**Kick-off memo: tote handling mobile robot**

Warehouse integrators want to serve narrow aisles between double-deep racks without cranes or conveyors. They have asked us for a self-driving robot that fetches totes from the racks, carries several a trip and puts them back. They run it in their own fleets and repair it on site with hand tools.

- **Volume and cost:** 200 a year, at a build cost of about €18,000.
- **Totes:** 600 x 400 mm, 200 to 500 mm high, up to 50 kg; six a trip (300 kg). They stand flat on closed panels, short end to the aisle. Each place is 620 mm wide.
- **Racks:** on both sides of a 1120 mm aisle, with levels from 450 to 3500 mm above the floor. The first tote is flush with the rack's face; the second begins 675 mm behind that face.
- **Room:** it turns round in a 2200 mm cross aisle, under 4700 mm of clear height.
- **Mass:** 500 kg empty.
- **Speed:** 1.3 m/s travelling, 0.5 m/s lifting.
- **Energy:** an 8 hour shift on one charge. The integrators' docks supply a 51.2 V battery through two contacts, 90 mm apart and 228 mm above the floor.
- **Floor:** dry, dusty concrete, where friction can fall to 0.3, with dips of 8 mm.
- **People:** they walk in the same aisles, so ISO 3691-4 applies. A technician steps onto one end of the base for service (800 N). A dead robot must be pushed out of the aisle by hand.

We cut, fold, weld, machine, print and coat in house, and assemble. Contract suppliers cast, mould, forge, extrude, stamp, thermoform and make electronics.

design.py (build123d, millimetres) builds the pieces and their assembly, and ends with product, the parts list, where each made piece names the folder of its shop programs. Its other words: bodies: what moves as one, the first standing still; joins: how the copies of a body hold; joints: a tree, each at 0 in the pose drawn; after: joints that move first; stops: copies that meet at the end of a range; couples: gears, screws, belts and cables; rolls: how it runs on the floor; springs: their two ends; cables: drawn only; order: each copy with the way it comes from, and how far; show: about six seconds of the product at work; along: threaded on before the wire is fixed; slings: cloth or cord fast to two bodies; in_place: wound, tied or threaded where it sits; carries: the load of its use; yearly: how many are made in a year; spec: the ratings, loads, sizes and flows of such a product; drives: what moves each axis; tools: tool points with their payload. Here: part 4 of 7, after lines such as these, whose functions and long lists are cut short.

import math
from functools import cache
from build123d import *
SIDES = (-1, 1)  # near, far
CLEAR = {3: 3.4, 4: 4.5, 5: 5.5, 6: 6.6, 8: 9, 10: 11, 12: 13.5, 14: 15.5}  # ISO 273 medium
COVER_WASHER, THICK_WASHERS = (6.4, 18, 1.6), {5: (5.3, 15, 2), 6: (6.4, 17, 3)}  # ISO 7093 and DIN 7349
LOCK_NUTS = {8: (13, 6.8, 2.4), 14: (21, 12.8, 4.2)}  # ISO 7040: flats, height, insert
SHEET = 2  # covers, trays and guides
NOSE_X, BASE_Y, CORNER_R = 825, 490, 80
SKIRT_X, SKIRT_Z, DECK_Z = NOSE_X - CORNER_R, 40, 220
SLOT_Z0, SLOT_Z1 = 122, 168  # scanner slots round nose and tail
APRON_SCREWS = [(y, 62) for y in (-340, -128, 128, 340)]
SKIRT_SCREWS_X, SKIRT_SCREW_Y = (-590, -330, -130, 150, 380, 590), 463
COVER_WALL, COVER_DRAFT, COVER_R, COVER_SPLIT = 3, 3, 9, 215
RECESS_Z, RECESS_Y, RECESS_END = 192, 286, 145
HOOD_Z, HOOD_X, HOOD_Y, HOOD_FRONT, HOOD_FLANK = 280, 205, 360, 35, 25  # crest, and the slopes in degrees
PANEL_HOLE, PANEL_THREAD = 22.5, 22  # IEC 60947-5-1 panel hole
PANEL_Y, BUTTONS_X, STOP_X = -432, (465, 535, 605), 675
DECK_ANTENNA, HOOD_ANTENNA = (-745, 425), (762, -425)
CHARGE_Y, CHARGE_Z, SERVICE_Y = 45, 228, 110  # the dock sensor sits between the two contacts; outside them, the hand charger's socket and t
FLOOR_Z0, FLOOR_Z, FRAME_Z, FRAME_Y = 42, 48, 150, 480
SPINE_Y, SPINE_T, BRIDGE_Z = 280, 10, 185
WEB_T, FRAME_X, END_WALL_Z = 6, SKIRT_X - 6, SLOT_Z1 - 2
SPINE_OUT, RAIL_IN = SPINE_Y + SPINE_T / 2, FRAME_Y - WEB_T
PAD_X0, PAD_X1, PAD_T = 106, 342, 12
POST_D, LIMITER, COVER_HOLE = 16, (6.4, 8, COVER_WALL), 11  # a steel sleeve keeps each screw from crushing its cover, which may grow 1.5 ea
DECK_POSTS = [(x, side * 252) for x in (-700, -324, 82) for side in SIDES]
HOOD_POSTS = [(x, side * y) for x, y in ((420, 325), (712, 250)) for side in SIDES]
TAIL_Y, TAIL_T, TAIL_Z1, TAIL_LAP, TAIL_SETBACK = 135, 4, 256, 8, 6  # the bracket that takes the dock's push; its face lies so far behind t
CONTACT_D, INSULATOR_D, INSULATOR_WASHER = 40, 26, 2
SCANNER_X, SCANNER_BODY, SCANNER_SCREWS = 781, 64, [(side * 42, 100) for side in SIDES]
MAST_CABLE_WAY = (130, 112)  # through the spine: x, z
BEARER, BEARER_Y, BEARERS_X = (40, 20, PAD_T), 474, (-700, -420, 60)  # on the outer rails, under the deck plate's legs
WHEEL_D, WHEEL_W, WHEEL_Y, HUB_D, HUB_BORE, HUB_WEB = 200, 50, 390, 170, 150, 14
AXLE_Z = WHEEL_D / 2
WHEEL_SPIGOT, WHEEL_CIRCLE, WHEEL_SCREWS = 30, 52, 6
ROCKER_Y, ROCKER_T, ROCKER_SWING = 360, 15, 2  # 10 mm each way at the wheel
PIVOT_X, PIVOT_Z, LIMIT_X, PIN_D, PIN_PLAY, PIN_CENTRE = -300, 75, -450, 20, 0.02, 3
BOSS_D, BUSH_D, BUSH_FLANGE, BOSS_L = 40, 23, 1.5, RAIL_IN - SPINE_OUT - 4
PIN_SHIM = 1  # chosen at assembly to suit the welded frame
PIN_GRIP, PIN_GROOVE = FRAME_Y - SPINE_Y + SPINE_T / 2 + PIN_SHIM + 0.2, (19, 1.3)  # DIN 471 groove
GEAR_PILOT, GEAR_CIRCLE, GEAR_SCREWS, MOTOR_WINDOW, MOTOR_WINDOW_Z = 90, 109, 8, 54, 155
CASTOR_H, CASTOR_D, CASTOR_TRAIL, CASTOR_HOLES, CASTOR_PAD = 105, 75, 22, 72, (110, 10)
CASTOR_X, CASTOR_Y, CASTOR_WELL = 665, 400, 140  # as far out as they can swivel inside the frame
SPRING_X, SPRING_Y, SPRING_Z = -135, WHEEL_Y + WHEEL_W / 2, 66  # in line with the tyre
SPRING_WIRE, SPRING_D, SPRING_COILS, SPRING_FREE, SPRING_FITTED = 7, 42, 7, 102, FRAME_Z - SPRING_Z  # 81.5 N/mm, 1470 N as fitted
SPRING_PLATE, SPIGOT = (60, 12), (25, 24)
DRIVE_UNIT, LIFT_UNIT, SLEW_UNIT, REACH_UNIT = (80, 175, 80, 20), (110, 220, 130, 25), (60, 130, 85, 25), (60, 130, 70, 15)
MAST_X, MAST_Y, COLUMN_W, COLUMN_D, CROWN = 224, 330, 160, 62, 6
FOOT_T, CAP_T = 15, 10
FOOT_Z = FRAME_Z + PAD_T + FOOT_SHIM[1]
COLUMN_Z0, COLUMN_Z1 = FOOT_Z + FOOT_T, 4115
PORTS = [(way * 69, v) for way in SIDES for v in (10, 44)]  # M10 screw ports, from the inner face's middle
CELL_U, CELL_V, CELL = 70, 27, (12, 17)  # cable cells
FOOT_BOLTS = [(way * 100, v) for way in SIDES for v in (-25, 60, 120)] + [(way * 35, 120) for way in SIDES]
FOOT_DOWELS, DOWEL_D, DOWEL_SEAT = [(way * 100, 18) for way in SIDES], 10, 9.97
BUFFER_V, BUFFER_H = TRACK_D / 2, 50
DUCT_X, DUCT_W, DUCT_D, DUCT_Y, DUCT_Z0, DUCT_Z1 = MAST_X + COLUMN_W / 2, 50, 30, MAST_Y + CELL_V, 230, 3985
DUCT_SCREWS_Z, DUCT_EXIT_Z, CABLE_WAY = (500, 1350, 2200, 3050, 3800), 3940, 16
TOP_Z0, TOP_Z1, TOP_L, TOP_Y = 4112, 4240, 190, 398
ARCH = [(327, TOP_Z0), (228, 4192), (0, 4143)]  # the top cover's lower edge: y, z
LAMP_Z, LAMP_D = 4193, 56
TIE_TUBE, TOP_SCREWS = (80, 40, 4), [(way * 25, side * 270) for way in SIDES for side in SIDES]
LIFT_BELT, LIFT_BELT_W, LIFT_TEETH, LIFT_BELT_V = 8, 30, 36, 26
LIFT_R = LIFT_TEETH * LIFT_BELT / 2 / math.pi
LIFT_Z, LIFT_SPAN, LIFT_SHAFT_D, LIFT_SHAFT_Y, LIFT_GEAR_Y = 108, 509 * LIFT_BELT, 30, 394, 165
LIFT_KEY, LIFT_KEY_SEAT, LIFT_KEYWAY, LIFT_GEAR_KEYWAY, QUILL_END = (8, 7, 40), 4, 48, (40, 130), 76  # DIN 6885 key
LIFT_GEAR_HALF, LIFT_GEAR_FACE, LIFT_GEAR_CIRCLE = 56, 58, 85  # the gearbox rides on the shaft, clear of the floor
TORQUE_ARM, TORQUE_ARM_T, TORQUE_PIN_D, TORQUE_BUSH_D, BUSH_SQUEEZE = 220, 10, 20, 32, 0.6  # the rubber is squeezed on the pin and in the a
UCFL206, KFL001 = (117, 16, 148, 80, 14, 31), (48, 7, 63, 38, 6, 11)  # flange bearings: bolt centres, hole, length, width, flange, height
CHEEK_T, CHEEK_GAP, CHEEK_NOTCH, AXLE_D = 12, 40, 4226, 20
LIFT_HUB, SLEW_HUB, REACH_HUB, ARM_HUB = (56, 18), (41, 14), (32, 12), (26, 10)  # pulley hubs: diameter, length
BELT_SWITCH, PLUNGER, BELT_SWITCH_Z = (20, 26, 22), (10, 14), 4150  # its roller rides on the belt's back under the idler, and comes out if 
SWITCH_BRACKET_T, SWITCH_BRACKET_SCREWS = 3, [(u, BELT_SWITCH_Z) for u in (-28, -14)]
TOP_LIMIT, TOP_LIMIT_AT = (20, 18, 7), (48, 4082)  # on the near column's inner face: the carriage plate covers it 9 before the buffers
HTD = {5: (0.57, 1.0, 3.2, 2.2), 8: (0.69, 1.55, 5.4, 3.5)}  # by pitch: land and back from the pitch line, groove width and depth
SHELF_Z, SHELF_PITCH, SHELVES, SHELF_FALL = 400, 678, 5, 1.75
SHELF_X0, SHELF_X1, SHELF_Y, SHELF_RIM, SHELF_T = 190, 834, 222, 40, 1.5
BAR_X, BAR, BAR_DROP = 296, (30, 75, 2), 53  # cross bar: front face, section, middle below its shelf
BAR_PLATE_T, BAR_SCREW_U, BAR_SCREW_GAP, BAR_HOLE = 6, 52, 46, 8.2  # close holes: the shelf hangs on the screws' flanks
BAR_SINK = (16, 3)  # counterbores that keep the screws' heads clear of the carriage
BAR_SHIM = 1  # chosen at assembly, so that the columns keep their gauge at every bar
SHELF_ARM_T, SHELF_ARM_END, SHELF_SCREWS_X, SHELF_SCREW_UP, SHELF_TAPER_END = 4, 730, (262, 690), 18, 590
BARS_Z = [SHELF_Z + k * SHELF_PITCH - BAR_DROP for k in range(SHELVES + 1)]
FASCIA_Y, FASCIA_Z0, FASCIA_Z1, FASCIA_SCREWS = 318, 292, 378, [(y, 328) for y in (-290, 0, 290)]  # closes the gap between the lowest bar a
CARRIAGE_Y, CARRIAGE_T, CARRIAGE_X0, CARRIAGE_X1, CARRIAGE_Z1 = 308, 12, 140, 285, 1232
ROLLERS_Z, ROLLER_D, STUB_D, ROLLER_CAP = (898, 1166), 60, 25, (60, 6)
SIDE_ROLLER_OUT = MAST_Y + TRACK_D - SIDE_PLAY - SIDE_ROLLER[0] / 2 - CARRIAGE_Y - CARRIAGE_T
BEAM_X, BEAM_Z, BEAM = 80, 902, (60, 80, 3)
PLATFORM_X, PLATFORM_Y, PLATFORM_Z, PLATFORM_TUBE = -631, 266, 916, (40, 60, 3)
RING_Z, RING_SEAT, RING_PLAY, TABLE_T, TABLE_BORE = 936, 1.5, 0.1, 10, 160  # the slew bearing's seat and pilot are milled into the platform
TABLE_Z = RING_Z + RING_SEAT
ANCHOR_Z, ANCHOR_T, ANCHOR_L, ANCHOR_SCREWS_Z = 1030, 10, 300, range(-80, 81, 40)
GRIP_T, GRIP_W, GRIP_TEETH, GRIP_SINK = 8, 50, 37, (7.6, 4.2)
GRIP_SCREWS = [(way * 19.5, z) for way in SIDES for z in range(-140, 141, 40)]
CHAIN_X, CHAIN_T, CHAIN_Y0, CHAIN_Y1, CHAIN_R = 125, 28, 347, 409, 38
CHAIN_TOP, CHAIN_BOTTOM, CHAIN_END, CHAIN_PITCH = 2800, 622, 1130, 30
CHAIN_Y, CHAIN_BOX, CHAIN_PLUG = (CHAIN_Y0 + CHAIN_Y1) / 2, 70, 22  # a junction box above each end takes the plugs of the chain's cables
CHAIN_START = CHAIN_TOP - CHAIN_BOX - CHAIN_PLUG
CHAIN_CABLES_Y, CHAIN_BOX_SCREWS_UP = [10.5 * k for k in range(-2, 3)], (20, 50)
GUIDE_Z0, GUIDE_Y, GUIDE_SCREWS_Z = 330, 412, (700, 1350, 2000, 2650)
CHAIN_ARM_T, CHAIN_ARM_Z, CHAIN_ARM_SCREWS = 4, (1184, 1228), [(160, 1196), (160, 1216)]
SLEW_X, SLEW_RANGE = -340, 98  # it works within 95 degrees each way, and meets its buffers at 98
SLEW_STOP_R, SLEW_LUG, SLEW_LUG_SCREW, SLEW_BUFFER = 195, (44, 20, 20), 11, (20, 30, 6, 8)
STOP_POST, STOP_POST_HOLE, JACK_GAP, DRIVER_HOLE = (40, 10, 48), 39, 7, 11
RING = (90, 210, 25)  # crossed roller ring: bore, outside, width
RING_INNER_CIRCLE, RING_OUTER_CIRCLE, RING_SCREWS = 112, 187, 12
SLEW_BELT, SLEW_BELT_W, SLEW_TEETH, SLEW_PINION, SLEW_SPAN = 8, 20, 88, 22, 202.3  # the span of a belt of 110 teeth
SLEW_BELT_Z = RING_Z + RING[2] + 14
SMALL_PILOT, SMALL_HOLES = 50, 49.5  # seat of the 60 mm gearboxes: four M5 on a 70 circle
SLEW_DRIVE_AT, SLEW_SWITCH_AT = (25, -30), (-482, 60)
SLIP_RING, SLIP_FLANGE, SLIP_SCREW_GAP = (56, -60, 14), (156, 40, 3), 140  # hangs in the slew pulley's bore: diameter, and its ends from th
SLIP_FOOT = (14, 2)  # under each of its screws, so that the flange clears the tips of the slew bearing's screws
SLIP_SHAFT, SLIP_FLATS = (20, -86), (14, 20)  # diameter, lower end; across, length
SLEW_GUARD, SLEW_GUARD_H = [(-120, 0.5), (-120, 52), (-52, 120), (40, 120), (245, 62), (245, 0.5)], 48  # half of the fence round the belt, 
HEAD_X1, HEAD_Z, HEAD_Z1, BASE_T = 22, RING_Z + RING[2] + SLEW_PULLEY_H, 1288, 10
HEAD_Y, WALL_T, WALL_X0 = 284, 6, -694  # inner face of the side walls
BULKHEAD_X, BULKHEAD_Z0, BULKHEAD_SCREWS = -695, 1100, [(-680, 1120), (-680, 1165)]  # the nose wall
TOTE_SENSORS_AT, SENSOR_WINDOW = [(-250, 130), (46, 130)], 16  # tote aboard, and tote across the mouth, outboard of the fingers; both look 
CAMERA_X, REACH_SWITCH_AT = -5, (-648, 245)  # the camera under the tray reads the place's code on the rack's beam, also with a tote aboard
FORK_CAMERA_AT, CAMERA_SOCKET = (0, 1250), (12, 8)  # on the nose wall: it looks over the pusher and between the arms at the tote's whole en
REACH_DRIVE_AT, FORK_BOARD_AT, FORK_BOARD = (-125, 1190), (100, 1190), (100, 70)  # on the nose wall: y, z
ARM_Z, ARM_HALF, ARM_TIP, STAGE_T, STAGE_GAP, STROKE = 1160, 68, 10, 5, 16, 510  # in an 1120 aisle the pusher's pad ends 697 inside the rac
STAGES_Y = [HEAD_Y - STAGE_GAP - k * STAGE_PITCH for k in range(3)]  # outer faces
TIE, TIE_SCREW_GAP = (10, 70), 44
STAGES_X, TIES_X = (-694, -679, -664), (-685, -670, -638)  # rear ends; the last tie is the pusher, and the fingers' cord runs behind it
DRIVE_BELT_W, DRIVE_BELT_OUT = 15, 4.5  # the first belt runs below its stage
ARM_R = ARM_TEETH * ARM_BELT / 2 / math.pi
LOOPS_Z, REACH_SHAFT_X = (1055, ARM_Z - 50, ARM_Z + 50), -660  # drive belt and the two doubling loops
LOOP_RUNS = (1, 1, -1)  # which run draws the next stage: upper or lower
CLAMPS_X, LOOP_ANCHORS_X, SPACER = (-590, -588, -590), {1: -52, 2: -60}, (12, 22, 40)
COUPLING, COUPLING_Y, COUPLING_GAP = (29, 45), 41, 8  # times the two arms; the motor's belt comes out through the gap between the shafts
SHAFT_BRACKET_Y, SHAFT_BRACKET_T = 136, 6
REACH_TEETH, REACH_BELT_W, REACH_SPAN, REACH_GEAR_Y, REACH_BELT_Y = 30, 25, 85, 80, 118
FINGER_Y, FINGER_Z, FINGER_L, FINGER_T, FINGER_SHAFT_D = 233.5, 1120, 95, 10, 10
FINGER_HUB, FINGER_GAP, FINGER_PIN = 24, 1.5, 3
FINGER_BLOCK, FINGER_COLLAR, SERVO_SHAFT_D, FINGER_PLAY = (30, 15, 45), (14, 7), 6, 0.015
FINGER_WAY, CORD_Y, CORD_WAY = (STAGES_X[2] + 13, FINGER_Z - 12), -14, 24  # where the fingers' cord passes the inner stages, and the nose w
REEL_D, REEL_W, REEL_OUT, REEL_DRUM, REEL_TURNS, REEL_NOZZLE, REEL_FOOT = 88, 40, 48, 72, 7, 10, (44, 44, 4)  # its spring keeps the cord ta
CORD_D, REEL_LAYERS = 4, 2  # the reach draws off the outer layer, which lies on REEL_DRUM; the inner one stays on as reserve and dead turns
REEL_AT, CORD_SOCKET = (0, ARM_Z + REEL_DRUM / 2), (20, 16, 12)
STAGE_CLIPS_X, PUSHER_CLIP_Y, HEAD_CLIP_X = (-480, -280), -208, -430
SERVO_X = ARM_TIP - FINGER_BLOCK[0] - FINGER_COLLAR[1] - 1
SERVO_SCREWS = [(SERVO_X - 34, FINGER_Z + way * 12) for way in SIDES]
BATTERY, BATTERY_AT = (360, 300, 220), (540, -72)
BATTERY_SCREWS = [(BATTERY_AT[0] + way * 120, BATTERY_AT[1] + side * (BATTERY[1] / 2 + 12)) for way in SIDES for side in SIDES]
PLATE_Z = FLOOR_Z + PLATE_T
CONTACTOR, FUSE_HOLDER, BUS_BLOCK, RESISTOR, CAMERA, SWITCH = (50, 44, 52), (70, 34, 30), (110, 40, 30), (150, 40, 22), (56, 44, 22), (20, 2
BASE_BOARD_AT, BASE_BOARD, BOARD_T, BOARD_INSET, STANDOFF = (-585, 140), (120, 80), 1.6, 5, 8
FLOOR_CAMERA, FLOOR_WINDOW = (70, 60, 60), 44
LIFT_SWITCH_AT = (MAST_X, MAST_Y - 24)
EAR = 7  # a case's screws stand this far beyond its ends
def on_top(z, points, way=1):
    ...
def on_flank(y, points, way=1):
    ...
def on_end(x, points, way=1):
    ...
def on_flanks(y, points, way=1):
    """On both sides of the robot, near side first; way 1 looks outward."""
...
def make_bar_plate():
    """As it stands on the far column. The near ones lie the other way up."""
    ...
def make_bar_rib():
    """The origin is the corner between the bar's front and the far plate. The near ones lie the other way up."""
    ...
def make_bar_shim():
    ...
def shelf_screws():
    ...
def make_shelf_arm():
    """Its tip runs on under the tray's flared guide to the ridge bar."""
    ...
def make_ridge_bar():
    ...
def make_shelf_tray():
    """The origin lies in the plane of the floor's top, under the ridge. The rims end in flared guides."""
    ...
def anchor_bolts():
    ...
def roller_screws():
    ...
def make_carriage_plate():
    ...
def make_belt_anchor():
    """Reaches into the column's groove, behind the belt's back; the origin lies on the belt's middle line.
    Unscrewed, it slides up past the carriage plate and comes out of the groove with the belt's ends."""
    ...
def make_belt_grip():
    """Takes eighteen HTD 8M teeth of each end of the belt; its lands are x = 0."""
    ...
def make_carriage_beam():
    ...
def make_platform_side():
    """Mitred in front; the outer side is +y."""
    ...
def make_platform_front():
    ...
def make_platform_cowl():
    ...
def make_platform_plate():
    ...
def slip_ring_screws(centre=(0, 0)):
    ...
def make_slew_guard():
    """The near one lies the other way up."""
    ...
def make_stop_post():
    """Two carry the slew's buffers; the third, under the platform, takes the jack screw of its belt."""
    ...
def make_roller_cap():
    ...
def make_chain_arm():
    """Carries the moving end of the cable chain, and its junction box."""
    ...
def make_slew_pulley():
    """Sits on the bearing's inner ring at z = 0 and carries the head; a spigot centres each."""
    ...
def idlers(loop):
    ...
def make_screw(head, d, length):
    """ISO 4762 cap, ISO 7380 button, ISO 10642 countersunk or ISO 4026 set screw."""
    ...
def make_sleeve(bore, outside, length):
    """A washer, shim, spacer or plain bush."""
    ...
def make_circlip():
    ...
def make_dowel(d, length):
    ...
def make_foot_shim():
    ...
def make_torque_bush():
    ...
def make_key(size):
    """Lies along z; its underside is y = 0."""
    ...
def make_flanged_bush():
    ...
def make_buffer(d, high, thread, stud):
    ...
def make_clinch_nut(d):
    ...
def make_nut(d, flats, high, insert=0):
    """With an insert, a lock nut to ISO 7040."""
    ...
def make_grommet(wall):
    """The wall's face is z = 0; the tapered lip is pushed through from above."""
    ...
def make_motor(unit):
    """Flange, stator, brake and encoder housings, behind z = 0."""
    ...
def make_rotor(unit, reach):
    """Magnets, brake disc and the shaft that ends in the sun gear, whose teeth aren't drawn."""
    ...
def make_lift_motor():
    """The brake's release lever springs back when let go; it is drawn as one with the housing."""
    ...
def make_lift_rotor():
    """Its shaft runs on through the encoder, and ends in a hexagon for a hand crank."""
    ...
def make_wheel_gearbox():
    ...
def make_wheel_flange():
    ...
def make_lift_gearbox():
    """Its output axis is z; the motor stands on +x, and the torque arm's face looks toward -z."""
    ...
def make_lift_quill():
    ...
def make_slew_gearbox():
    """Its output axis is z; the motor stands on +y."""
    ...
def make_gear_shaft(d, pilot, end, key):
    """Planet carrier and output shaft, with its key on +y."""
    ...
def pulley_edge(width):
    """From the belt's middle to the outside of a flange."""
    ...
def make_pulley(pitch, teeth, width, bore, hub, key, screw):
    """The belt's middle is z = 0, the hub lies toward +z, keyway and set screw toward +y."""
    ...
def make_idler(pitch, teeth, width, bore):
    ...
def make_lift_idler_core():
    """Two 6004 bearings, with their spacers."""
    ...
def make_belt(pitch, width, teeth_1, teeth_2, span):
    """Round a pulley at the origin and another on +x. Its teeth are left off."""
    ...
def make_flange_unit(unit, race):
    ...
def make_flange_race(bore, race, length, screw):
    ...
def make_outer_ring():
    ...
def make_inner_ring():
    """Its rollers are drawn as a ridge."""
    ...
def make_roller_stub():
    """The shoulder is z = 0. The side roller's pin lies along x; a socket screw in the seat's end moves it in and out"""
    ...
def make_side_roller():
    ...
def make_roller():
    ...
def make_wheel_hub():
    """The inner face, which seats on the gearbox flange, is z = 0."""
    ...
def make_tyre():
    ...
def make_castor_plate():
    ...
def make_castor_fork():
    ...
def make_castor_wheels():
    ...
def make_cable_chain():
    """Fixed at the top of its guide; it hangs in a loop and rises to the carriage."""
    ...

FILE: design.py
def make_chain_box():
    """The origin lies in the middle of the chain's mouth, where the keyed plugs end."""
    half, wide = CHAIN_T / 2, CHAIN_Y1 - CHAIN_Y
    with BuildPart() as box:
        block(-half, half + 3, -wide, wide, CHAIN_PLUG, CHAIN_PLUG + CHAIN_BOX)
        fillet(box.edges().filter_by(Axis.Z).group_by(Axis.X)[0], 3)
        rod(9.5, 0, CHAIN_PLUG, on_top(0, [(0, y) for y in CHAIN_CABLES_Y]))
        spots = on_end(-half, [(y - CHAIN_Y, z) for y, z in box_screws(0)], -1)
        holes(spots, CLEAR[4], CHAIN_T + 3)
        holes(spots, 8, 6)
    return box.part


# Bought: electrics
def sockets(case, count):
    """The tops of a case's keyed sockets."""
    return [((k + 0.5) * case[0] / count - case[0] / 2, 0, case[2] + 6) for k in range(count)]


def cased(case):
    length, width, high = case
    block(-length / 2, length / 2, -width / 2, width / 2, 0, high)
    with BuildSketch() as tabs:
        RectangleRounded(length + 2 * EAR + 10, min(width - 4, 40), 3)
    extrude(tabs.sketch, 3)
    holes(on_top(3, ears(case)), CLEAR[4], 3)


@cache
def make_case(case, count):
    length, width, high = case
    with BuildPart() as unit:
        cased(case)
        with Locations(*[(x, y, z - 3) for x, y, z in sockets(case, count)]):
            Box(0.75 * length / count, 14, 6)
        if width > 60:  # cooling ribs
            with Locations(*[(0, side * y, high) for y in range(16, width // 2 - 4, 9) for side in SIDES]):
                Box(length - 12, 4, 8, mode=Mode.SUBTRACT)
    return unit.part


def make_fork_camera():
    """Lens on top; the socket, on its back, passes through the wall."""
    with BuildPart() as camera:
        cased(CAMERA)
        rod(16, CAMERA[2], CAMERA[2] + 4)
        rod(CAMERA_SOCKET[0], -CAMERA_SOCKET[1], 0)
    return camera.part


def make_rack_camera():
    """Lens toward -y, socket toward +y."""
    with BuildPart() as camera:
        cased(CAMERA)
        rod(16, 0, 4, on_flank(-CAMERA[1] / 2, [(0, CAMERA[2] / 2)], -1))
        rod(12, 0, 6, on_flank(CAMERA[1] / 2, [(0, CAMERA[2] / 2)]))
    return camera.part


def make_small_unit(case):
    """A lens or socket on top, and a socket toward +y."""
    _, width, high = case
    with BuildPart() as unit:
        cased(case)
        rod(9, high, high + 5)
        rod(9, 0, 6, on_flank(width / 2, [(0, high / 2)]))
    return unit.part


def make_belt_switch():
    """Its socket looks toward +y. Plunger and roller are drawn pressed in, as one with the case."""
    (_, width, high), (d, out) = BELT_SWITCH, PLUNGER
    with BuildPart() as switch:
        cased(BELT_SWITCH)
        rod(d - 2, high, high + out - d / 2)
        rod(d, -2.5, 2.5, on_end(0, [(0, high + out - d / 2)]))
        rod(12, 0, 6, on_flank(width / 2, [(0, high / 2)]))
    return switch.part


def make_top_limit():
    """Its lead leaves toward +y."""
    _, width, high = TOP_LIMIT
    with BuildPart() as sensor:
        cased(TOP_LIMIT)
        rod(5, 0, 6, on_flank(width / 2, [(0, high / 2)]))
    return sensor.part


def make_cord_reel():
    """Stands on its foot at z = 0, beside which its nozzle runs; the drum's axis lies along x. Drum, spring and slip ring are drawn as one with the case."""
    axis, nozzle, half, drum = on_end(0, [(0, REEL_OUT)]), on_top(0, [(CORD_Y, REEL_DRUM / 2)]), REEL_W / 2, REEL_DRUM / 2 - 2.5
    core = drum - (REEL_LAYERS - 1) * CORD_D
    with BuildPart() as reel:
        cased(REEL_FOOT)
        block(-half, half, -REEL_FOOT[1] / 2, REEL_FOOT[1] / 2, 0, REEL_OUT)
        rod(REEL_D, -half, half, axis)
        rod(REEL_NOZZLE, -SHEET, REEL_OUT, nozzle)
        turned([(core, 3 - half), (drum + 6, 3 - half), (drum + 6, half - 3), (core, half - 3)], axis[0], Mode.SUBTRACT)
        rod(5.5, -SHEET, REEL_OUT, nozzle, Mode.SUBTRACT)
    return reel.part


def make_slip_ring():
    """The brush case, which turns with the head; its feet stand on z = 0, and its lead leaves toward -x."""
    (d, z0, z1), (length, width, t) = SLIP_RING, SLIP_FLANGE
    with BuildPart() as case:
        with BuildSketch(Plane.XY.offset(SLIP_FOOT[1])):
            RectangleRounded(width, length, 8)
        extrude(amount=t)
        rod(SLIP_FOOT[0], 0, SLIP_FOOT[1], on_top(0, slip_ring_screws()))
        rod(d, z0, z1)
        rod(10, 0, d / 2 + 12, on_end(0, [(0, clip_axis(8))], -1))
        holes(on_top(0, slip_ring_screws(), -1), CLEAR[4], SLIP_FOOT[1] + t)
        rod(SLIP_SHAFT[0] + 0.2, z0, 0, mode=Mode.SUBTRACT)
        rod(SLIP_SHAFT[0] + 10.2, z0 + 7.9, -7.9, mode=Mode.SUBTRACT)
    return case.part


def make_slip_ring_shaft():
    """Carries the rings, and stands still with the carriage."""
    (d, end), (flats, length) = SLIP_SHAFT, SLIP_FLATS
    with BuildPart() as shaft:
        rod(d, end, -1)
        rod(d + 10, SLIP_RING[1] + 8, -8)
        for side in SIDES:
            block(-d, d, side * flats / 2, side * d, end, end + length, Mode.SUBTRACT)
    return shaft.part


def make_floor_camera():
    with BuildPart() as camera:
        cased(FLOOR_CAMERA)
        rod(FLOOR_WINDOW - 4, -4, 0)
        rod(14, FLOOR_CAMERA[2], FLOOR_CAMERA[2] + 6)
    return camera.part


def battery_poles():
    """Plus, minus, the charge port's plus and minus, data, and the power switch."""
    return [(-BATTERY[0] / 2 - 16, y, 118) for y in (-110, -60, -10, 40, 85, 120)]


def make_battery():
    length, width, high = BATTERY
    with BuildPart() as pack:
        block(-length / 2, length / 2, -width / 2, width / 2, 0, high)
        fillet(pack.edges().filter_by(Axis.Z), 10)
        for way in SIDES:
            block(way * 100, way * 140, -width / 2 - 23, width / 2 + 23, 0, 6)
        holes(on_top(6, [(x - BATTERY_AT[0], y - BATTERY_AT[1]) for x, y in BATTERY_SCREWS]), CLEAR[6], 6)
        rod(26, 0, 16, on_end(-length / 2, [pole[1:] for pole in battery_poles()], -1))
    return pack.part


def make_scanner():
    half = SCANNER_BODY / 2
    with BuildPart() as scanner:
        block(SCANNER_X - half, SCANNER_X + half - 1, -half, half, 78, SLOT_Z0)
        block(SKIRT_X, SCANNER_X - half, -50, 50, 92, 108)
        turned([(0, SLOT_Z0), (30, SLOT_Z0), (30, SLOT_Z0 + 8), (26, SLOT_Z0 + 10), (28, SLOT_Z1 - 10), (28, SLOT_Z1 - 4), (0, SLOT_Z1 - 4)], Pos(SCANNER_X, 0, 0))
        holes(on_end(SCANNER_X - half, SCANNER_SCREWS), CLEAR[5], 4)
    return scanner.part


def panel_unit(head, barrel):
    """A head that seats on z = 0, on a threaded barrel."""
    with BuildPart() as unit:
        turned([(0, -barrel), (PANEL_THREAD / 2, -barrel), (PANEL_THREAD / 2, 0), *head, (0, head[-1][1])])
    return unit.part


def make_push_button():
    return panel_unit([(14, 0), (14, 2), (13, 3), (10, 3), (10, 5), (9, 6)], 30)


def make_stop_button():
    return panel_unit([(15, 0), (15, 11), (12, 12), (12, 20), (20, 22), (20, 33), (16, 38)], 20)


def make_stop_contacts():
    with BuildPart() as contacts:
        block(-12, 12, -19, 19, -47, -14)
        rod(PANEL_THREAD, -20, -14, mode=Mode.SUBTRACT)
    return contacts.part


def make_antenna():
    return panel_unit([(24, 0), (24, 8), (22, 12), (17, 14)], 16)


def make_charge_contact():
    return panel_unit([(CONTACT_D / 2, 0), (CONTACT_D / 2, 5), (CONTACT_D / 2 - 1, 6)], 28)


def make_contact_bush():
    """Keeps a charging contact off the bracket, whose face is z = 0."""
    bore, neck, out = PANEL_HOLE / 2, INSULATOR_D / 2, CONTACT_D / 2
    with BuildPart() as bush:
        turned([(bore, 0.3 - TAIL_T), (neck, 0.3 - TAIL_T), (neck, 0), (out, 0), (out, TAIL_SETBACK), (bore, TAIL_SETBACK)])
    return bush.part


def make_service_socket():
    """With its cap on."""
    return panel_unit([(14, 0), (14, 2), (12.5, 2), (12.5, 8), (11.5, 9)], 28)


def make_dock_sensor():
    return panel_unit([(14, 0), (14, 3), (12, 4)], 28)


def make_lamp():
    r = LAMP_D / 2
    with BuildPart() as lamp:
        rod(PANEL_THREAD, -30, 0)
        rod(LAMP_D, 0, 16)
        fillet(lamp.edges().sort_by(Axis.Z)[-1], r / 2)
    return lamp.part


def make_finger_servo():
    """The output axis is z; the case's front is z = 0."""
    t = FINGER_BLOCK[1]
    with BuildPart() as servo:
        block(-18, 18, -t / 2, t / 2, -42, 0)
        rod(SERVO_SHAFT_D + 0.3, -10, 0, mode=Mode.SUBTRACT)
        spots = on_flank(t / 2, [(z - FINGER_Z, x - SERVO_X) for x, z in SERVO_SCREWS])
        holes(spots, CLEAR[3], t)
        holes(spots, 6, 3.5)
    return servo.part


def make_servo_shaft():
    with BuildPart() as shaft:
        rod(SERVO_SHAFT_D - 0.03, -9.8, 9)
        block(-SERVO_SHAFT_D, SERVO_SHAFT_D, SERVO_SHAFT_D / 2 - 0.5, SERVO_SHAFT_D, 1, 9, Mode.SUBTRACT)
    return shaft.part


# Where things stand
def placed(piece, spots):
    return [spot * piece for spot in spots]


def pair(x, y, z=0):
    return [Pos(x, side * y, z) for side in SIDES]


def turned_over(z):
    """A flat piece on each column's foot or top: the near one lies the other way up."""
    return [Pos(MAST_X, -MAST_Y, z) * Rot(180, 0, 0), Pos(MAST_X, MAST_Y, z)]


def flipped_pair(x, y, z):
    """The near one lies the other way up."""
    return [Pos(x, side * y, z) * Rot(90 - 90 * side, 0, 0) for side in SIDES]


def within(frames, spots):
    return [frame * spot for frame in frames for spot in spots]


def backs(frames, wall):
    """On the other side of the wall that each stands on."""
    return within(frames, on_top(-wall, [(0, 0)], -1))


def on_stage(stage, points, way=1):
    """On a stage's outer (1) or inner (-1) faces; stage -1 is the head's wall."""
    outer, t = (STAGES_Y[stage], STAGE_T) if stage >= 0 else (HEAD_Y + WALL_T, WALL_T)
    return on_flanks(outer if way > 0 else outer - t, points, way)


def on_run(loop, x, run, out=0):
    """Where a clamp sits on that run of a loop."""
    return [Plane((x, side * (STAGES_Y[loop] + out), LOOPS_Z[loop] + run * ARM_R), x_dir=(-run * side, 0, 0), z_dir=(0, side, 0)).location for side in SIDES]


def idler_seats(loop):
    """On the inner faces of what carries that loop."""
    return [on_axle(-side, -STAGES_Y[loop] - STAGE_GAP, x, z) for side in SIDES for x, z in idlers(loop)]


def set_screw(width, hub, bore, key, length):
    """In a pulley's hub, with its tip on the key."""
    return on_flank(bore / 2 + key + length, [(0, pulley_edge(width) + hub[1] / 2)])


ENDS = [Rot(0, 0, 180), Location()]  # nose, tail
AXLES = on_axles(ROCKER_Y - ROCKER_T / 2, 0, AXLE_Z)
WHEELS = on_axles(WHEEL_Y, 0, AXLE_Z)
DRIVE_MOTORS = [axle * Pos(0, 0, -DRIVE_UNIT[2]) * Rot(0, 0, -90 * side) for side, axle in zip(SIDES, AXLES)]  # plugs toward the nose
CASTORS = pair(-CASTOR_X, CASTOR_Y, CASTOR_H) + pair(CASTOR_X, CASTOR_Y, CASTOR_H)
SPRINGS = pair(SPRING_X, SPRING_Y, SPRING_Z)
PINS = on_flanks(FRAME_Y, [(PIVOT_X, PIVOT_Z), (LIMIT_X, PIVOT_Z)])
BOSS_Y = (SPINE_OUT + RAIL_IN) / 2
BELT_Y = MAST_Y + LIFT_BELT_V
LIFT_GEAR = on_axle(-1, -LIFT_GEAR_Y, MAST_X, LIFT_Z)
LIFT_MOTOR = LIFT_GEAR * Pos(LIFT_UNIT[2], 0, 0) * Rot(0, -90, 0)
TORQUE_SEAT = on_axle(-1, -LIFT_GEAR_Y - LIFT_GEAR_FACE, MAST_X, LIFT_Z) * Rot(180, 0, 0)
LIFT_BEARINGS, LIFT_PULLEYS, LIFT_IDLERS = on_axles(SPINE_OUT, MAST_X, LIFT_Z), on_axles(BELT_Y, MAST_X, LIFT_Z), on_axles(BELT_Y, MAST_X, LIFT_Z + LIFT_SPAN)
ROLLERS = on_flanks(CARRIAGE_Y + CARRIAGE_T, [(MAST_X, z) for z in ROLLERS_Z])
SIDE_ROLLERS = within(ROLLERS, on_end(0, [(0, SIDE_ROLLER_OUT)]))
MOVING_X = CHAIN_X - 2 * CHAIN_R
BELT_BACK_X, BELT_LAND_X = MAST_X - LIFT_R - HTD[LIFT_BELT][1], MAST_X - LIFT_R + HTD[LIFT_BELT][0]
SLEW_GEAR = Pos(SLEW_X + SLEW_SPAN, 0, TABLE_Z - TABLE_T)
SLEW_MOTOR = SLEW_GEAR * Plane((0, SLEW_UNIT[2], -SLEW_UNIT[0] / 2 - 1), x_dir=(0, 0, -1), z_dir=(0, -1, 0)).location
SLEW_PINION_AT = Pos(SLEW_X + SLEW_SPAN, 0, SLEW_BELT_Z) * Rot(0, 180, 0)
SLEW_ENDS = [Pos(SLEW_X, 0, TABLE_Z) * Rot(0, 0, 180 + way * SLEW_RANGE) * Pos(SLEW_STOP_R, 0, 0) * Rot(0, 0, 90 - 90 * way) * Pos(0, SLEW_LUG[1] / 2 + SLEW_BUFFER[1] + STOP_POST[1] / 2, 0) for way in SIDES]
SLIP_RING_AT = Pos(SLEW_X, 0, HEAD_Z + BASE_T)
JACK_POST = SLEW_GEAR * Pos(-35 - JACK_GAP - STOP_POST[1] / 2, 0, 0) * Rot(180, 0, -90)
REACH_GEAR = on_axle(1, REACH_GEAR_Y, REACH_SHAFT_X - REACH_SPAN, LOOPS_Z[0])
REACH_MOTOR = REACH_GEAR * Pos(0, 0, -REACH_UNIT[2])
REACH_PULLEYS = [on_axle(-1, -REACH_BELT_Y, x, LOOPS_Z[0]) for x in (REACH_SHAFT_X - REACH_SPAN, REACH_SHAFT_X)]
BRACKET_BEARING = on_axle(1, SHAFT_BRACKET_Y + SHAFT_BRACKET_T, REACH_SHAFT_X, LOOPS_Z[0])
REACH_BEARINGS = within(on_axles(HEAD_Y + WALL_T, REACH_SHAFT_X, LOOPS_Z[0]), [Rot(0, 0, 90)]) + [BRACKET_BEARING]
REACH_RACES = within(on_axles(HEAD_Y + WALL_T, REACH_SHAFT_X, LOOPS_Z[0]) + [BRACKET_BEARING], [Rot(0, 0, 45)])
COUPLING_AT = on_axle(1, COUPLING_Y, REACH_SHAFT_X, LOOPS_Z[0])
ARM_PULLEYS = [on_axle(-side, -STAGES_Y[0] - DRIVE_BELT_OUT, REACH_SHAFT_X, LOOPS_Z[0]) for side in SIDES]
DRIVE_CLAMPS = on_run(0, CLAMPS_X[0], LOOP_RUNS[0], DRIVE_BELT_OUT)
FINGERS = [Plane((ARM_TIP - FINGER_BLOCK[0], side * FINGER_Y, FINGER_Z), x_dir=(0, 0, -side), z_dir=(1, 0, 0)).location for side in SIDES]
FINGER_ROOTS = [Plane((ARM_TIP + FINGER_GAP, side * FINGER_Y, FINGER_Z), x_dir=(0, 0, 1), z_dir=(1, 0, 0)).location for side in SIDES]
SERVOS = within(FINGERS, [Pos(0, 0, -FINGER_COLLAR[1] - 1)])
BUTTONS, STOP = [on_hood_flank(x, PANEL_Y) for x in BUTTONS_X], on_hood_flank(STOP_X, PANEL_Y)
ANTENNAS, CHARGERS, LAMP = [Pos(*DECK_ANTENNA, DECK_Z), on_hood_flank(*HOOD_ANTENNA)], [on_tail(side * CHARGE_Y) for side in SIDES], on_end(MAST_X - TOP_L / 2, [(0, LAMP_Z)], -1)[0]
SLEW_DRIVE, SLEW_SWITCH = Pos(*SLEW_DRIVE_AT, TABLE_Z - TABLE_T) * Rot(180, 0, 90), Pos(*SLEW_SWITCH_AT, TABLE_Z) * Rot(0, 0, 90)
LIFT_SWITCH, REACH_SWITCH = Pos(*LIFT_SWITCH_AT, COLUMN_Z0), Pos(*REACH_SWITCH_AT, HEAD_Z + BASE_T)
RACK_CAMERA, FORK_CAMERA = Pos(CAMERA_X, 0, HEAD_Z + BASE_T) * Rot(0, 0, 90), on_end(BULKHEAD_X, [FORK_CAMERA_AT])[0]
TOTE_SENSORS = within(on_top(HEAD_Z + BASE_T, TOTE_SENSORS_AT), [Rot(0, 0, 90)])
BELT_SWITCHES = on_end(MAST_X + belt_switch_seat(), [(side * BELT_Y, BELT_SWITCH_Z) for side in SIDES])
TOP_LIMIT_SEAT = on_flank(-MAST_Y, [(MAST_X + TOP_LIMIT_AT[0], TOP_LIMIT_AT[1])])[0] * Rot(0, 0, -90)
CORD_SOCKET_AT = on_end(TIES_X[2] - TIE[0] / 2, [(CORD_Y, ARM_Z)], -1)[0] * Rot(0, 0, 90)
SERVICE_SOCKET, DOCK_SENSOR, RELEASE_SWITCH = on_tail_bracket(-SERVICE_Y, 0, SERVICE_Y)
CONTACT_SEATS = on_tail_bracket(-CHARGE_Y, CHARGE_Y)
REACH_DRIVE, FORK_BOARD_SEAT, REEL = on_end(BULKHEAD_X - SHEET, [REACH_DRIVE_AT, FORK_BOARD_AT, REEL_AT], -1)
BASE_BOARD_SEAT = Pos(*BASE_BOARD_AT, PLATE_Z)
STAGE_CLIPS = [Plane((x, side * STAGES_Y[2], FINGER_WAY[1]), x_dir=(0, 0, 1), z_dir=(0, side, 0)).location for side in SIDES for x in STAGE_CLIPS_X]
HEAD_CLIP, PUSHER_CLIP = Pos(HEAD_CLIP_X, 0, HEAD_Z + BASE_T) * Rot(0, 0, 90), on_end(TIES_X[2] - TIE[0] / 2, [(PUSHER_CLIP_Y, ARM_Z)], -1)[0]


def on_plate(*points):
    return on_top(PLATE_Z, points)


def ear_screws(case, frames):
    return within(frames, on_top(3, ears(case)))


if __name__ == "__main__":
    assembly = Compound(children=[
        Location() * make_floor_plate(),  # Floor plate-1
        *placed(make_spine(), pair(0, SPINE_Y)),  # Spine
        *placed(make_outer_rail(), pair(0, FRAME_Y - WEB_T / 2)),  # Outer rail
        *placed(make_bulkhead(), ENDS),  # Bulkhead
        *placed(make_cross_web(), [Pos(PAD_X0, 0, 0)]),  # Cross web
        *placed(make_pedestal_web(), [Pos(x, side * BOSS_Y, 0) for side in SIDES for x in (PAD_X0, PAD_X1 - WEB_T)]),  # Pedestal web
        *placed(make_mast_pad(), turned_over(FRAME_Z + PAD_T / 2)),  # Mast pad
        *placed(make_castor_pad(), flipped_pair(-CASTOR_X, CASTOR_Y, CASTOR_H + CASTOR_PAD[1] / 2)),  # Front castor pad
        *placed(make_castor_pad(), flipped_pair(CASTOR_X, CASTOR_Y, CASTOR_H + CASTOR_PAD[1] / 2)),  # Rear castor pad
        *placed(make_spring_bridge(), flipped_pair(SPRING_X, SPRING_Y, FRAME_Z + SPRING_PLATE[1] / 2)),  # Spring bridge
        *placed(make_torque_pin(), on_flank(SPINE_OUT, [(MAST_X + TORQUE_ARM, LIFT_Z)], -1)),  # Torque pin
        *placed(make_grommet(SPINE_T), on_flank(SPINE_OUT - SPINE_T, [MAST_CABLE_WAY], -1)),  # Spine grommet
        *placed(make_end_bar(), ENDS),  # End bar
        *placed(make_deck_post(), on_top(0, DECK_POSTS)),  # Deck post
        *placed(make_hood_post(), on_top(0, HOOD_POSTS)),  # Hood post
        *placed(make_deck_bearer(), [spot for x in BEARERS_X for spot in pair(x, BEARER_Y, FRAME_Z + BEARER[2] / 2)]),  # Deck bearer
        Location() * make_tail_bracket(),  # Tail bracket-1
        Location() * make_deck_plate(),  # Deck plate-1
        Location() * make_deck(),  # Deck-1
        Location() * make_hood(),  # Hood-1
        Location() * make_near_skirt(),  # Near skirt-1
        Location() * make_far_skirt(),  # Far skirt-1
        *placed(make_apron(), ENDS),  # Apron
        *placed(make_ledge(), ENDS),  # Ledge
        *placed(make_front_edge(), ENDS[:1]),  # Front edge
        *placed(make_rear_edge(), ENDS[1:]),  # Rear edge
        *placed(make_sleeve(*LIMITER), on_top(RECESS_Z - COVER_WALL, DECK_POSTS) + on_top(HOOD_Z - COVER_WALL, HOOD_POSTS)),  # Cover sleeve
        *placed(make_sleeve(*COVER_WASHER), on_top(RECESS_Z, DECK_POSTS) + on_top(HOOD_Z, HOOD_POSTS)),  # Cover washer
        *placed(make_screw("button", 6, 16), on_top(RECESS_Z + COVER_WASHER[2], DECK_POSTS)),  # Deck screw
        *placed(make_screw("button", 6, 12), on_top(HOOD_Z + COVER_WASHER[2], HOOD_POSTS)),  # Hood screw
        *placed(make_screw("button", 5, 8), on_top(SKIRT_Z, [(x, side * SKIRT_SCREW_Y) for side in SIDES for x in SKIRT_SCREWS_X], -1)),  # Skirt screw
        *placed(make_screw("button", 5, 10), within(ENDS, on_end(NOSE_X, APRON_SCREWS))),  # Apron screw
        *placed(make_rocker(), pair(0, ROCKER_Y)),  # Rocker
        *placed(make_rocker_boss(), on_axles(BOSS_Y, PIVOT_X, PIVOT_Z)),  # Rocker boss
        *placed(make_spring_seat(), flipped_pair(SPRING_X, SPRING_Y, SPRING_Z - SPRING_PLATE[1] / 2)),  # Spring seat
        *placed(make_spring_spigot(), within(SPRINGS, [Pos(0, 0, -SPRING_PLATE[1])]) + within(SPRINGS, on_top(SPRING_FITTED + SPRING_PLATE[1], [(0, 0)], -1))),  # Spring spigot
        *placed(make_wheel_spring(), SPRINGS),  # Wheel spring
        *placed(make_flanged_bush(), within(on_axles(BOSS_Y, PIVOT_X, PIVOT_Z), on_top(BOSS_L / 2, [(0, 0)]) + on_top(-BOSS_L / 2, [(0, 0)], -1))),  # Rocker bush
        *placed(make_rocker_pin(), PINS),  # Rocker pin
        *placed(make_sleeve(PIN_D + 0.1, 28, PIN_SHIM), within(PINS, [Pos(0, 0, 0.1 - PIN_GRIP)])),  # Pin shim
        *placed(make_circlip(), within(PINS, [Pos(0, 0, -PIN_GRIP - 1.25)])),  # Pin circlip
        *placed(make_motor(DRIVE_UNIT), DRIVE_MOTORS),  # Drive motor
        *placed(make_rotor(DRIVE_UNIT, DRIVE_UNIT[2] - 20.2), DRIVE_MOTORS),  # Drive rotor
        *placed(make_wheel_gearbox(), AXLES),  # Wheel gearbox
        *placed(make_wheel_flange(), AXLES),  # Wheel flange
        *placed(make_screw("cap", 6, 20), within(AXLES, on_top(-8, ring(GEAR_CIRCLE, GEAR_SCREWS, start=22.5), -1))),  # Wheel gearbox screw
        *placed(make_wheel_hub(), WHEELS),  # Wheel hub
        *placed(make_tyre(), WHEELS),  # Tyre
        *placed(make_screw("cap", 8, 25), within(WHEELS, on_top(HUB_WEB, ring(WHEEL_CIRCLE, WHEEL_SCREWS)))),  # Wheel screw
        *placed(make_castor_plate(), CASTORS),  # Castor plate
        *placed(make_castor_fork(), CASTORS),  # Castor fork
        *placed(make_castor_wheels(), within(CASTORS, on_flank(0, [(CASTOR_TRAIL, CASTOR_D / 2 - CASTOR_H)]))),  # Castor wheels
        *placed(make_screw("cap", 8, 16), within(CASTORS, on_top(-6, grid(CASTOR_HOLES, CASTOR_HOLES), -1))),  # Castor screw
        *placed(make_lift_motor(), [LIFT_MOTOR]),  # Lift motor

        *placed(make_lift_rotor(), [LIFT_MOTOR]),  # Lift rotor
        *placed(make_lift_gearbox(), [LIFT_GEAR]),  # Lift gearbox
        *placed(make_lift_quill(), [LIFT_GEAR]),  # Lift quill
        *placed(make_torque_arm(), [TORQUE_SEAT]),  # Torque arm
        *placed(make_torque_bush(), [TORQUE_SEAT * Pos(TORQUE_ARM, 0, 0)]),  # Torque bush
        *placed(make_screw("cap", 8, 25), within([TORQUE_SEAT], on_top(TORQUE_ARM_T, ring(LIFT_GEAR_CIRCLE, 4, start=45)))),  # Lift gearbox screw
        *placed(make_lift_shaft(), [Pos(MAST_X, 0, LIFT_Z)]),  # Lift shaft
        *placed(make_flange_unit(UCFL206, 42), LIFT_BEARINGS),  # Lift bearing
        *placed(make_flange_race(LIFT_SHAFT_D, 42, 40, 6), LIFT_BEARINGS),  # Lift bearing race
        *placed(make_screw("set", 6, 6), within(LIFT_BEARINGS, on_flank(21, [(0, 35.2)]))),  # Lift race screw
        *placed(make_screw("cap", 14, 45), within(LIFT_BEARINGS, on_top(UCFL206[4], ring(UCFL206[0], 2)))),  # Lift bearing screw
        *placed(make_nut(14, *LOCK_NUTS[14]), within(LIFT_BEARINGS, on_top(-SPINE_T, ring(UCFL206[0], 2), -1))),  # Lift bearing nut
        *placed(make_pulley(LIFT_BELT, LIFT_TEETH, LIFT_BELT_W, LIFT_SHAFT_D, LIFT_HUB, 8, 8), LIFT_PULLEYS),  # Lift pulley
        *placed(make_key(LIFT_KEY), [on_axle(1, y, MAST_X, LIFT_Z + LIFT_SHAFT_D / 2 - LIFT_KEY_SEAT) for y in (20 - LIFT_SHAFT_Y, LIFT_GEAR_KEYWAY[1] - 20, LIFT_SHAFT_Y - 20)]),  # Lift key
        *placed(make_screw("set", 8, 10), within(LIFT_PULLEYS, set_screw(LIFT_BELT_W, LIFT_HUB, LIFT_SHAFT_D, 3, 10)) + within([LIFT_GEAR], on_flank(LIFT_SHAFT_D / 2 + 13, [(0, QUILL_END - 10)]))),  # Lift pulley screw
        *placed(make_belt(LIFT_BELT, LIFT_BELT_W, LIFT_TEETH, LIFT_TEETH, LIFT_SPAN), within(on_flank(-BELT_Y, [(MAST_X, LIFT_Z)]) + on_flank(BELT_Y, [(MAST_X, LIFT_Z)]), [Rot(0, 0, -90)])),  # Lift belt
        *placed(make_idler(LIFT_BELT, LIFT_TEETH, LIFT_BELT_W, 42), LIFT_IDLERS),  # Lift idler
        *placed(make_lift_idler_core(), LIFT_IDLERS),  # Lift idler core
        *placed(make_idler_axle(), LIFT_IDLERS),  # Idler axle
        *placed(make_screw("cap", 6, 60), on_columns(CHEEK_NOTCH, [(0, LIFT_BELT_V + way * (CHEEK_GAP + CHEEK_T) / 2) for way in SIDES])),  # Tension screw
        *placed(make_near_column(), [Pos(MAST_X, -MAST_Y, 0)]),  # Near column
        *placed(make_far_column(), [Pos(MAST_X, MAST_Y, 0)]),  # Far column
        *placed(make_column_foot(), turned_over(FOOT_Z + FOOT_T / 2)),  # Column foot
        *placed(make_screw("cap", 10, 40), on_columns(FOOT_Z, PORTS, -1)),  # Column screw
        *placed(make_screw("cap", 12, 30), on_columns(COLUMN_Z0, FOOT_BOLTS)),  # Foot screw
        *placed(make_dowel(DOWEL_D, 24), on_columns(FRAME_Z + 1, FOOT_DOWELS)),  # Foot dowel
        *placed(make_foot_shim(), [spot * Rot(0, 0, 180 * (spot.position.X > MAST_X)) for spot in on_columns(FRAME_Z + PAD_T, FOOT_BOLTS)]),  # Foot shim
        *placed(make_buffer(30, BUFFER_H, 8, 10), on_columns(COLUMN_Z0, [(0, BUFFER_V)]) + on_columns(COLUMN_Z1, [(0, BUFFER_V)], -1)),  # Lift buffer
        *placed(make_column_cap(), turned_over(COLUMN_Z1 + CAP_T / 2)),  # Column cap
        *placed(make_cheek(), on_columns(0, [(0, LIFT_BELT_V + way * (CHEEK_GAP + CHEEK_T) / 2) for way in SIDES])),  # Cheek
        *placed(make_tie_tube(), [Pos(MAST_X, 0, TOP_Z1 - SHEET - TIE_TUBE[1] / 2)]),  # Tie tube
        *placed(make_screw("cap", 10, 35), on_columns(COLUMN_Z1 + CAP_T, PORTS)),  # Cap plate screw
        *placed(make_switch_bracket(), flipped_pair(MAST_X, BELT_Y, BELT_SWITCH_Z)),  # Switch bracket
        *placed(make_belt_switch(), BELT_SWITCHES),  # Belt switch
        *placed(make_screw("cap", 4, 6), ear_screws(BELT_SWITCH, BELT_SWITCHES)),  # Belt switch screw
        *placed(make_screw("button", 4, 10), on_flanks(BELT_Y - CHEEK_GAP / 2 - CHEEK_T - SWITCH_BRACKET_T, [(MAST_X + u, z) for u, z in SWITCH_BRACKET_SCREWS], -1)),  # Switch bracket screw
        *placed(make_top_limit(), [TOP_LIMIT_SEAT]),  # Top limit
        *placed(make_screw("button", 4, 10), ear_screws(TOP_LIMIT, [TOP_LIMIT_SEAT])),  # Top limit screw
        *placed(make_top_cover(), [Pos(MAST_X, 0, 0)]),  # Top cover
        *placed(make_soffit(), [Pos(MAST_X, 0, 0)]),  # Soffit
        *placed(make_screw("button", 4, 6), on_top(TOP_Z1, [(MAST_X + x, y) for x, y in TOP_SCREWS])),  # Top cover screw
        *placed(make_screw("button", 4, 6), on_top(TOP_Z1 - TIE_TUBE[1] - 2 * SHEET, [(MAST_X + x, math.copysign(ARCH[1][0], y)) for x, y in TOP_SCREWS], -1)),  # Soffit screw
        *placed(make_clinch_nut(4), on_end(MAST_X - TOP_L / 2 + 2 * SHEET, soffit_tab_screws())),  # Soffit nut
        *placed(make_screw("button", 4, 8), on_end(MAST_X - TOP_L / 2, soffit_tab_screws(), -1)),  # Top front screw
        *placed(make_duct(), [Pos(DUCT_X, DUCT_Y, 0)]),  # Duct
        *placed(make_screw("button", 4, 8), on_end(DUCT_X + 3, [(DUCT_Y, z) for z in DUCT_SCREWS_Z])),  # Duct screw
        Location() * make_chain_guide(),  # Chain guide-1
        *placed(make_screw("button", 4, 6), on_end(MAST_X - COLUMN_W / 2 - SHEET, [(MAST_Y + CELL_V, z) for z in GUIDE_SCREWS_Z], -1)),  # Chain guide screw
        Location() * make_cable_chain(),  # Cable chain-1
        *placed(make_chain_box(), [Pos(CHAIN_X, CHAIN_Y, CHAIN_START), Pos(MOVING_X, CHAIN_Y, CHAIN_END)]),  # Chain box
        *placed(make_clinch_nut(4), on_end(MAST_X - COLUMN_W / 2, chain_screws(CHAIN_START) + box_screws(CHAIN_START))),  # Chain nut
        *placed(make_screw("cap", 4, 12), on_end(CHAIN_X + CHAIN_T / 2 - 4, chain_screws(CHAIN_START), -1) + on_end(MOVING_X + CHAIN_T / 2 - 4, chain_screws(CHAIN_END), -1)),  # Chain screw
        *placed(make_screw("cap", 4, 30), on_end(CHAIN_X - CHAIN_T / 2 + 6, box_screws(CHAIN_START), -1) + on_end(MOVING_X - CHAIN_T / 2 + 6, box_screws(CHAIN_END), -1)),  # Chain box screw
        *placed(make_bottom_bar(), [Pos(BAR_X + BAR[0] / 2, 0, BARS_Z[0])]),  # Bottom bar
        *placed(make_cross_bar(), [Pos(BAR_X + BAR[0] / 2, 0, z) for z in BARS_Z[1:]]),  # Cross bar
        Location() * make_fascia(),  # Fascia-1
        *placed(make_screw("button", 4, 8), on_end(BAR_X - SHEET, FASCIA_SCREWS, -1)),  # Fascia screw
        *placed(make_bar_plate(), [spot for z in BARS_Z for spot in flipped_pair(0, MAST_Y - BAR_SHIM - BAR_PLATE_T / 2, z)]),  # Bar plate
        *placed(make_bar_rib(), [spot for z in BARS_Z[1:] for way in SIDES for spot in flipped_pair(BAR_X, MAST_Y - BAR_SHIM - BAR_PLATE_T, z + way * BAR_SCREW_GAP / 2)]),  # Bar rib
        *placed(make_bar_shim(), [spot for z in BARS_Z for spot in pair(MAST_X + BAR_SCREW_U, MAST_Y - BAR_SHIM / 2, z)]),  # Bar shim
        *placed(make_shelf_arm(), [spot for z in BARS_Z[:SHELVES] for spot in pair(0, SHELF_Y + SHELF_ARM_T / 2, z)]),  # Shelf arm
        *placed(make_ridge_bar(), [under_ramp(level) for level in range(SHELVES)]),  # Ridge bar
        *placed(make_shelf_tray(), [on_shelf(level) for level in range(SHELVES)]),  # Shelf tray
        *placed(make_screw("button", 8, 12), on_flanks(MAST_Y - BAR_SHIM - BAR_PLATE_T + BAR_SINK[1], [spot for z in BARS_Z for spot in bar_screws(z)], -1)),  # Bar screw
        *placed(make_screw("button", 4, 6), on_flanks(SHELF_Y - SHELF_T, [(x, z + up) for z in BARS_Z[:SHELVES] for x, up in shelf_screws()], -1)),  # Shelf screw
        *placed(make_carriage_plate(), pair(0, CARRIAGE_Y + CARRIAGE_T / 2)),  # Carriage plate
        *placed(make_carriage_beam(), [Pos(BEAM_X + BEAM[0] / 2, 0, BEAM_Z + BEAM[1] / 2)]),  # Carriage beam
        *placed(make_belt_anchor(), flipped_pair(BELT_BACK_X, BELT_Y, ANCHOR_Z)),  # Belt anchor
        *placed(make_platform_side(), flipped_pair(PLATFORM_X, PLATFORM_Y - PLATFORM_TUBE[0] / 2, PLATFORM_Z + PLATFORM_TUBE[1] / 2)),  # Platform side
        *placed(make_platform_front(), [Pos(PLATFORM_X + PLATFORM_TUBE[0] / 2, 0, PLATFORM_Z + PLATFORM_TUBE[1] / 2)]),  # Platform front
        Location() * make_platform_cowl(),  # Platform cowl-1
        Location() * make_platform_plate(),  # Platform plate-1
        *placed(make_slew_guard(), flipped_pair(SLEW_X, 0, TABLE_Z + SLEW_GUARD_H / 2)),  # Slew guard
        *placed(make_stop_post(), [*SLEW_ENDS, JACK_POST]),  # Stop post
        *placed(make_buffer(*SLEW_BUFFER), within(SLEW_ENDS, on_flank(-STOP_POST[1] / 2, [(0, STOP_POST_HOLE)], -1))),  # Slew buffer
        *placed(make_screw("cap", 6, 25), within([JACK_POST], on_flank(STOP_POST[1] / 2 + JACK_GAP - 25, [(0, STOP_POST_HOLE)], -1))),  # Jack screw
        *placed(make_nut(6, 10, 5.2), within([JACK_POST], on_flank(-STOP_POST[1] / 2, [(0, STOP_POST_HOLE)], -1))),  # Jack nut
        *placed(make_belt_grip(), pair(BELT_LAND_X, BELT_Y, ANCHOR_Z)),  # Belt grip
        *placed(make_screw("cap", 4, 16), within(pair(BELT_BACK_X, BELT_Y, ANCHOR_Z), on_end(GRIP_SINK[1] - ANCHOR_T, GRIP_SCREWS, -1))),  # Grip screw
        *placed(make_sleeve(*THICK_WASHERS[6]), on_flanks(CARRIAGE_Y, anchor_bolts(), -1)),  # Belt anchor washer
        *placed(make_screw("cap", 6, 25), on_flanks(CARRIAGE_Y - THICK_WASHERS[6][2], anchor_bolts(), -1)),  # Belt anchor screw
        *placed(make_roller_stub(), ROLLERS),  # Roller stub
        *placed(make_roller(), ROLLERS),  # Guide roller
        *placed(make_side_roller(), SIDE_ROLLERS),  # Side roller
        *placed(make_roller_cap(), on_flanks(CARRIAGE_Y, [(MAST_X, z) for z in ROLLERS_Z], -1)),  # Roller cap
        *placed(make_screw("countersunk", 5, 30), on_flanks(CARRIAGE_Y - ROLLER_CAP[1], roller_screws(), -1)),  # Roller screw
        Location() * make_chain_arm(),  # Chain arm-1
        *placed(make_screw("button", 5, 10), on_flank(CARRIAGE_Y - CHAIN_ARM_T, CHAIN_ARM_SCREWS, -1)),  # Chain arm screw
        *placed(make_outer_ring(), [Pos(SLEW_X, 0, RING_Z)]),  # Slew outer ring
        *placed(make_inner_ring(), [Pos(SLEW_X, 0, RING_Z)]),  # Slew inner ring
        *placed(make_screw("cap", 8, 25), on_top(RING_Z + RING[2] - 8.6, ring(RING_OUTER_CIRCLE, RING_SCREWS, (SLEW_X, 0)))),  # Outer ring screw
        *placed(make_slew_pulley(), [Pos(SLEW_X, 0, RING_Z + RING[2])]),  # Slew pulley
        *placed(make_screw("cap", 8, 55), on_top(RING_Z + 8.6, ring(RING_INNER_CIRCLE, RING_SCREWS, (SLEW_X, 0)), -1)),  # Inner ring screw
        *placed(make_motor(SLEW_UNIT), [SLEW_MOTOR]),  # Slew motor
        *placed(make_rotor(SLEW_UNIT, SLEW_UNIT[2] - 15.2), [SLEW_MOTOR]),  # Slew rotor
        *placed(make_slew_gearbox(), [SLEW_GEAR]),  # Slew gearbox
        *placed(make_gear_shaft(20, 8, SLEW_BELT_Z + 12 - TABLE_Z + TABLE_T, 6), [SLEW_GEAR]),  # Slew gear shaft
        *placed(make_sleeve(*THICK_WASHERS[5]), within([SLEW_GEAR], on_top(TABLE_T, grid(SMALL_HOLES, SMALL_HOLES)))),  # Slew gearbox washer
        *placed(make_screw("cap", 5, 20), within([SLEW_GEAR], on_top(TABLE_T + THICK_WASHERS[5][2], grid(SMALL_HOLES, SMALL_HOLES)))),  # Slew gearbox screw
        *placed(make_pulley(SLEW_BELT, SLEW_PINION, SLEW_BELT_W, 20, SLEW_HUB, 6, 6), [SLEW_PINION_AT]),  # Slew pinion
        *placed(make_screw("set", 6, 8), within([SLEW_PINION_AT], set_screw(SLEW_BELT_W, SLEW_HUB, 20, 2.4, 8))),  # Slew pinion screw
        *placed(make_belt(SLEW_BELT, SLEW_BELT_W, SLEW_TEETH, SLEW_PINION, SLEW_SPAN), [Pos(SLEW_X, 0, SLEW_BELT_Z)]),  # Slew belt
        *placed(make_slip_ring(), [SLIP_RING_AT]),  # Slip ring
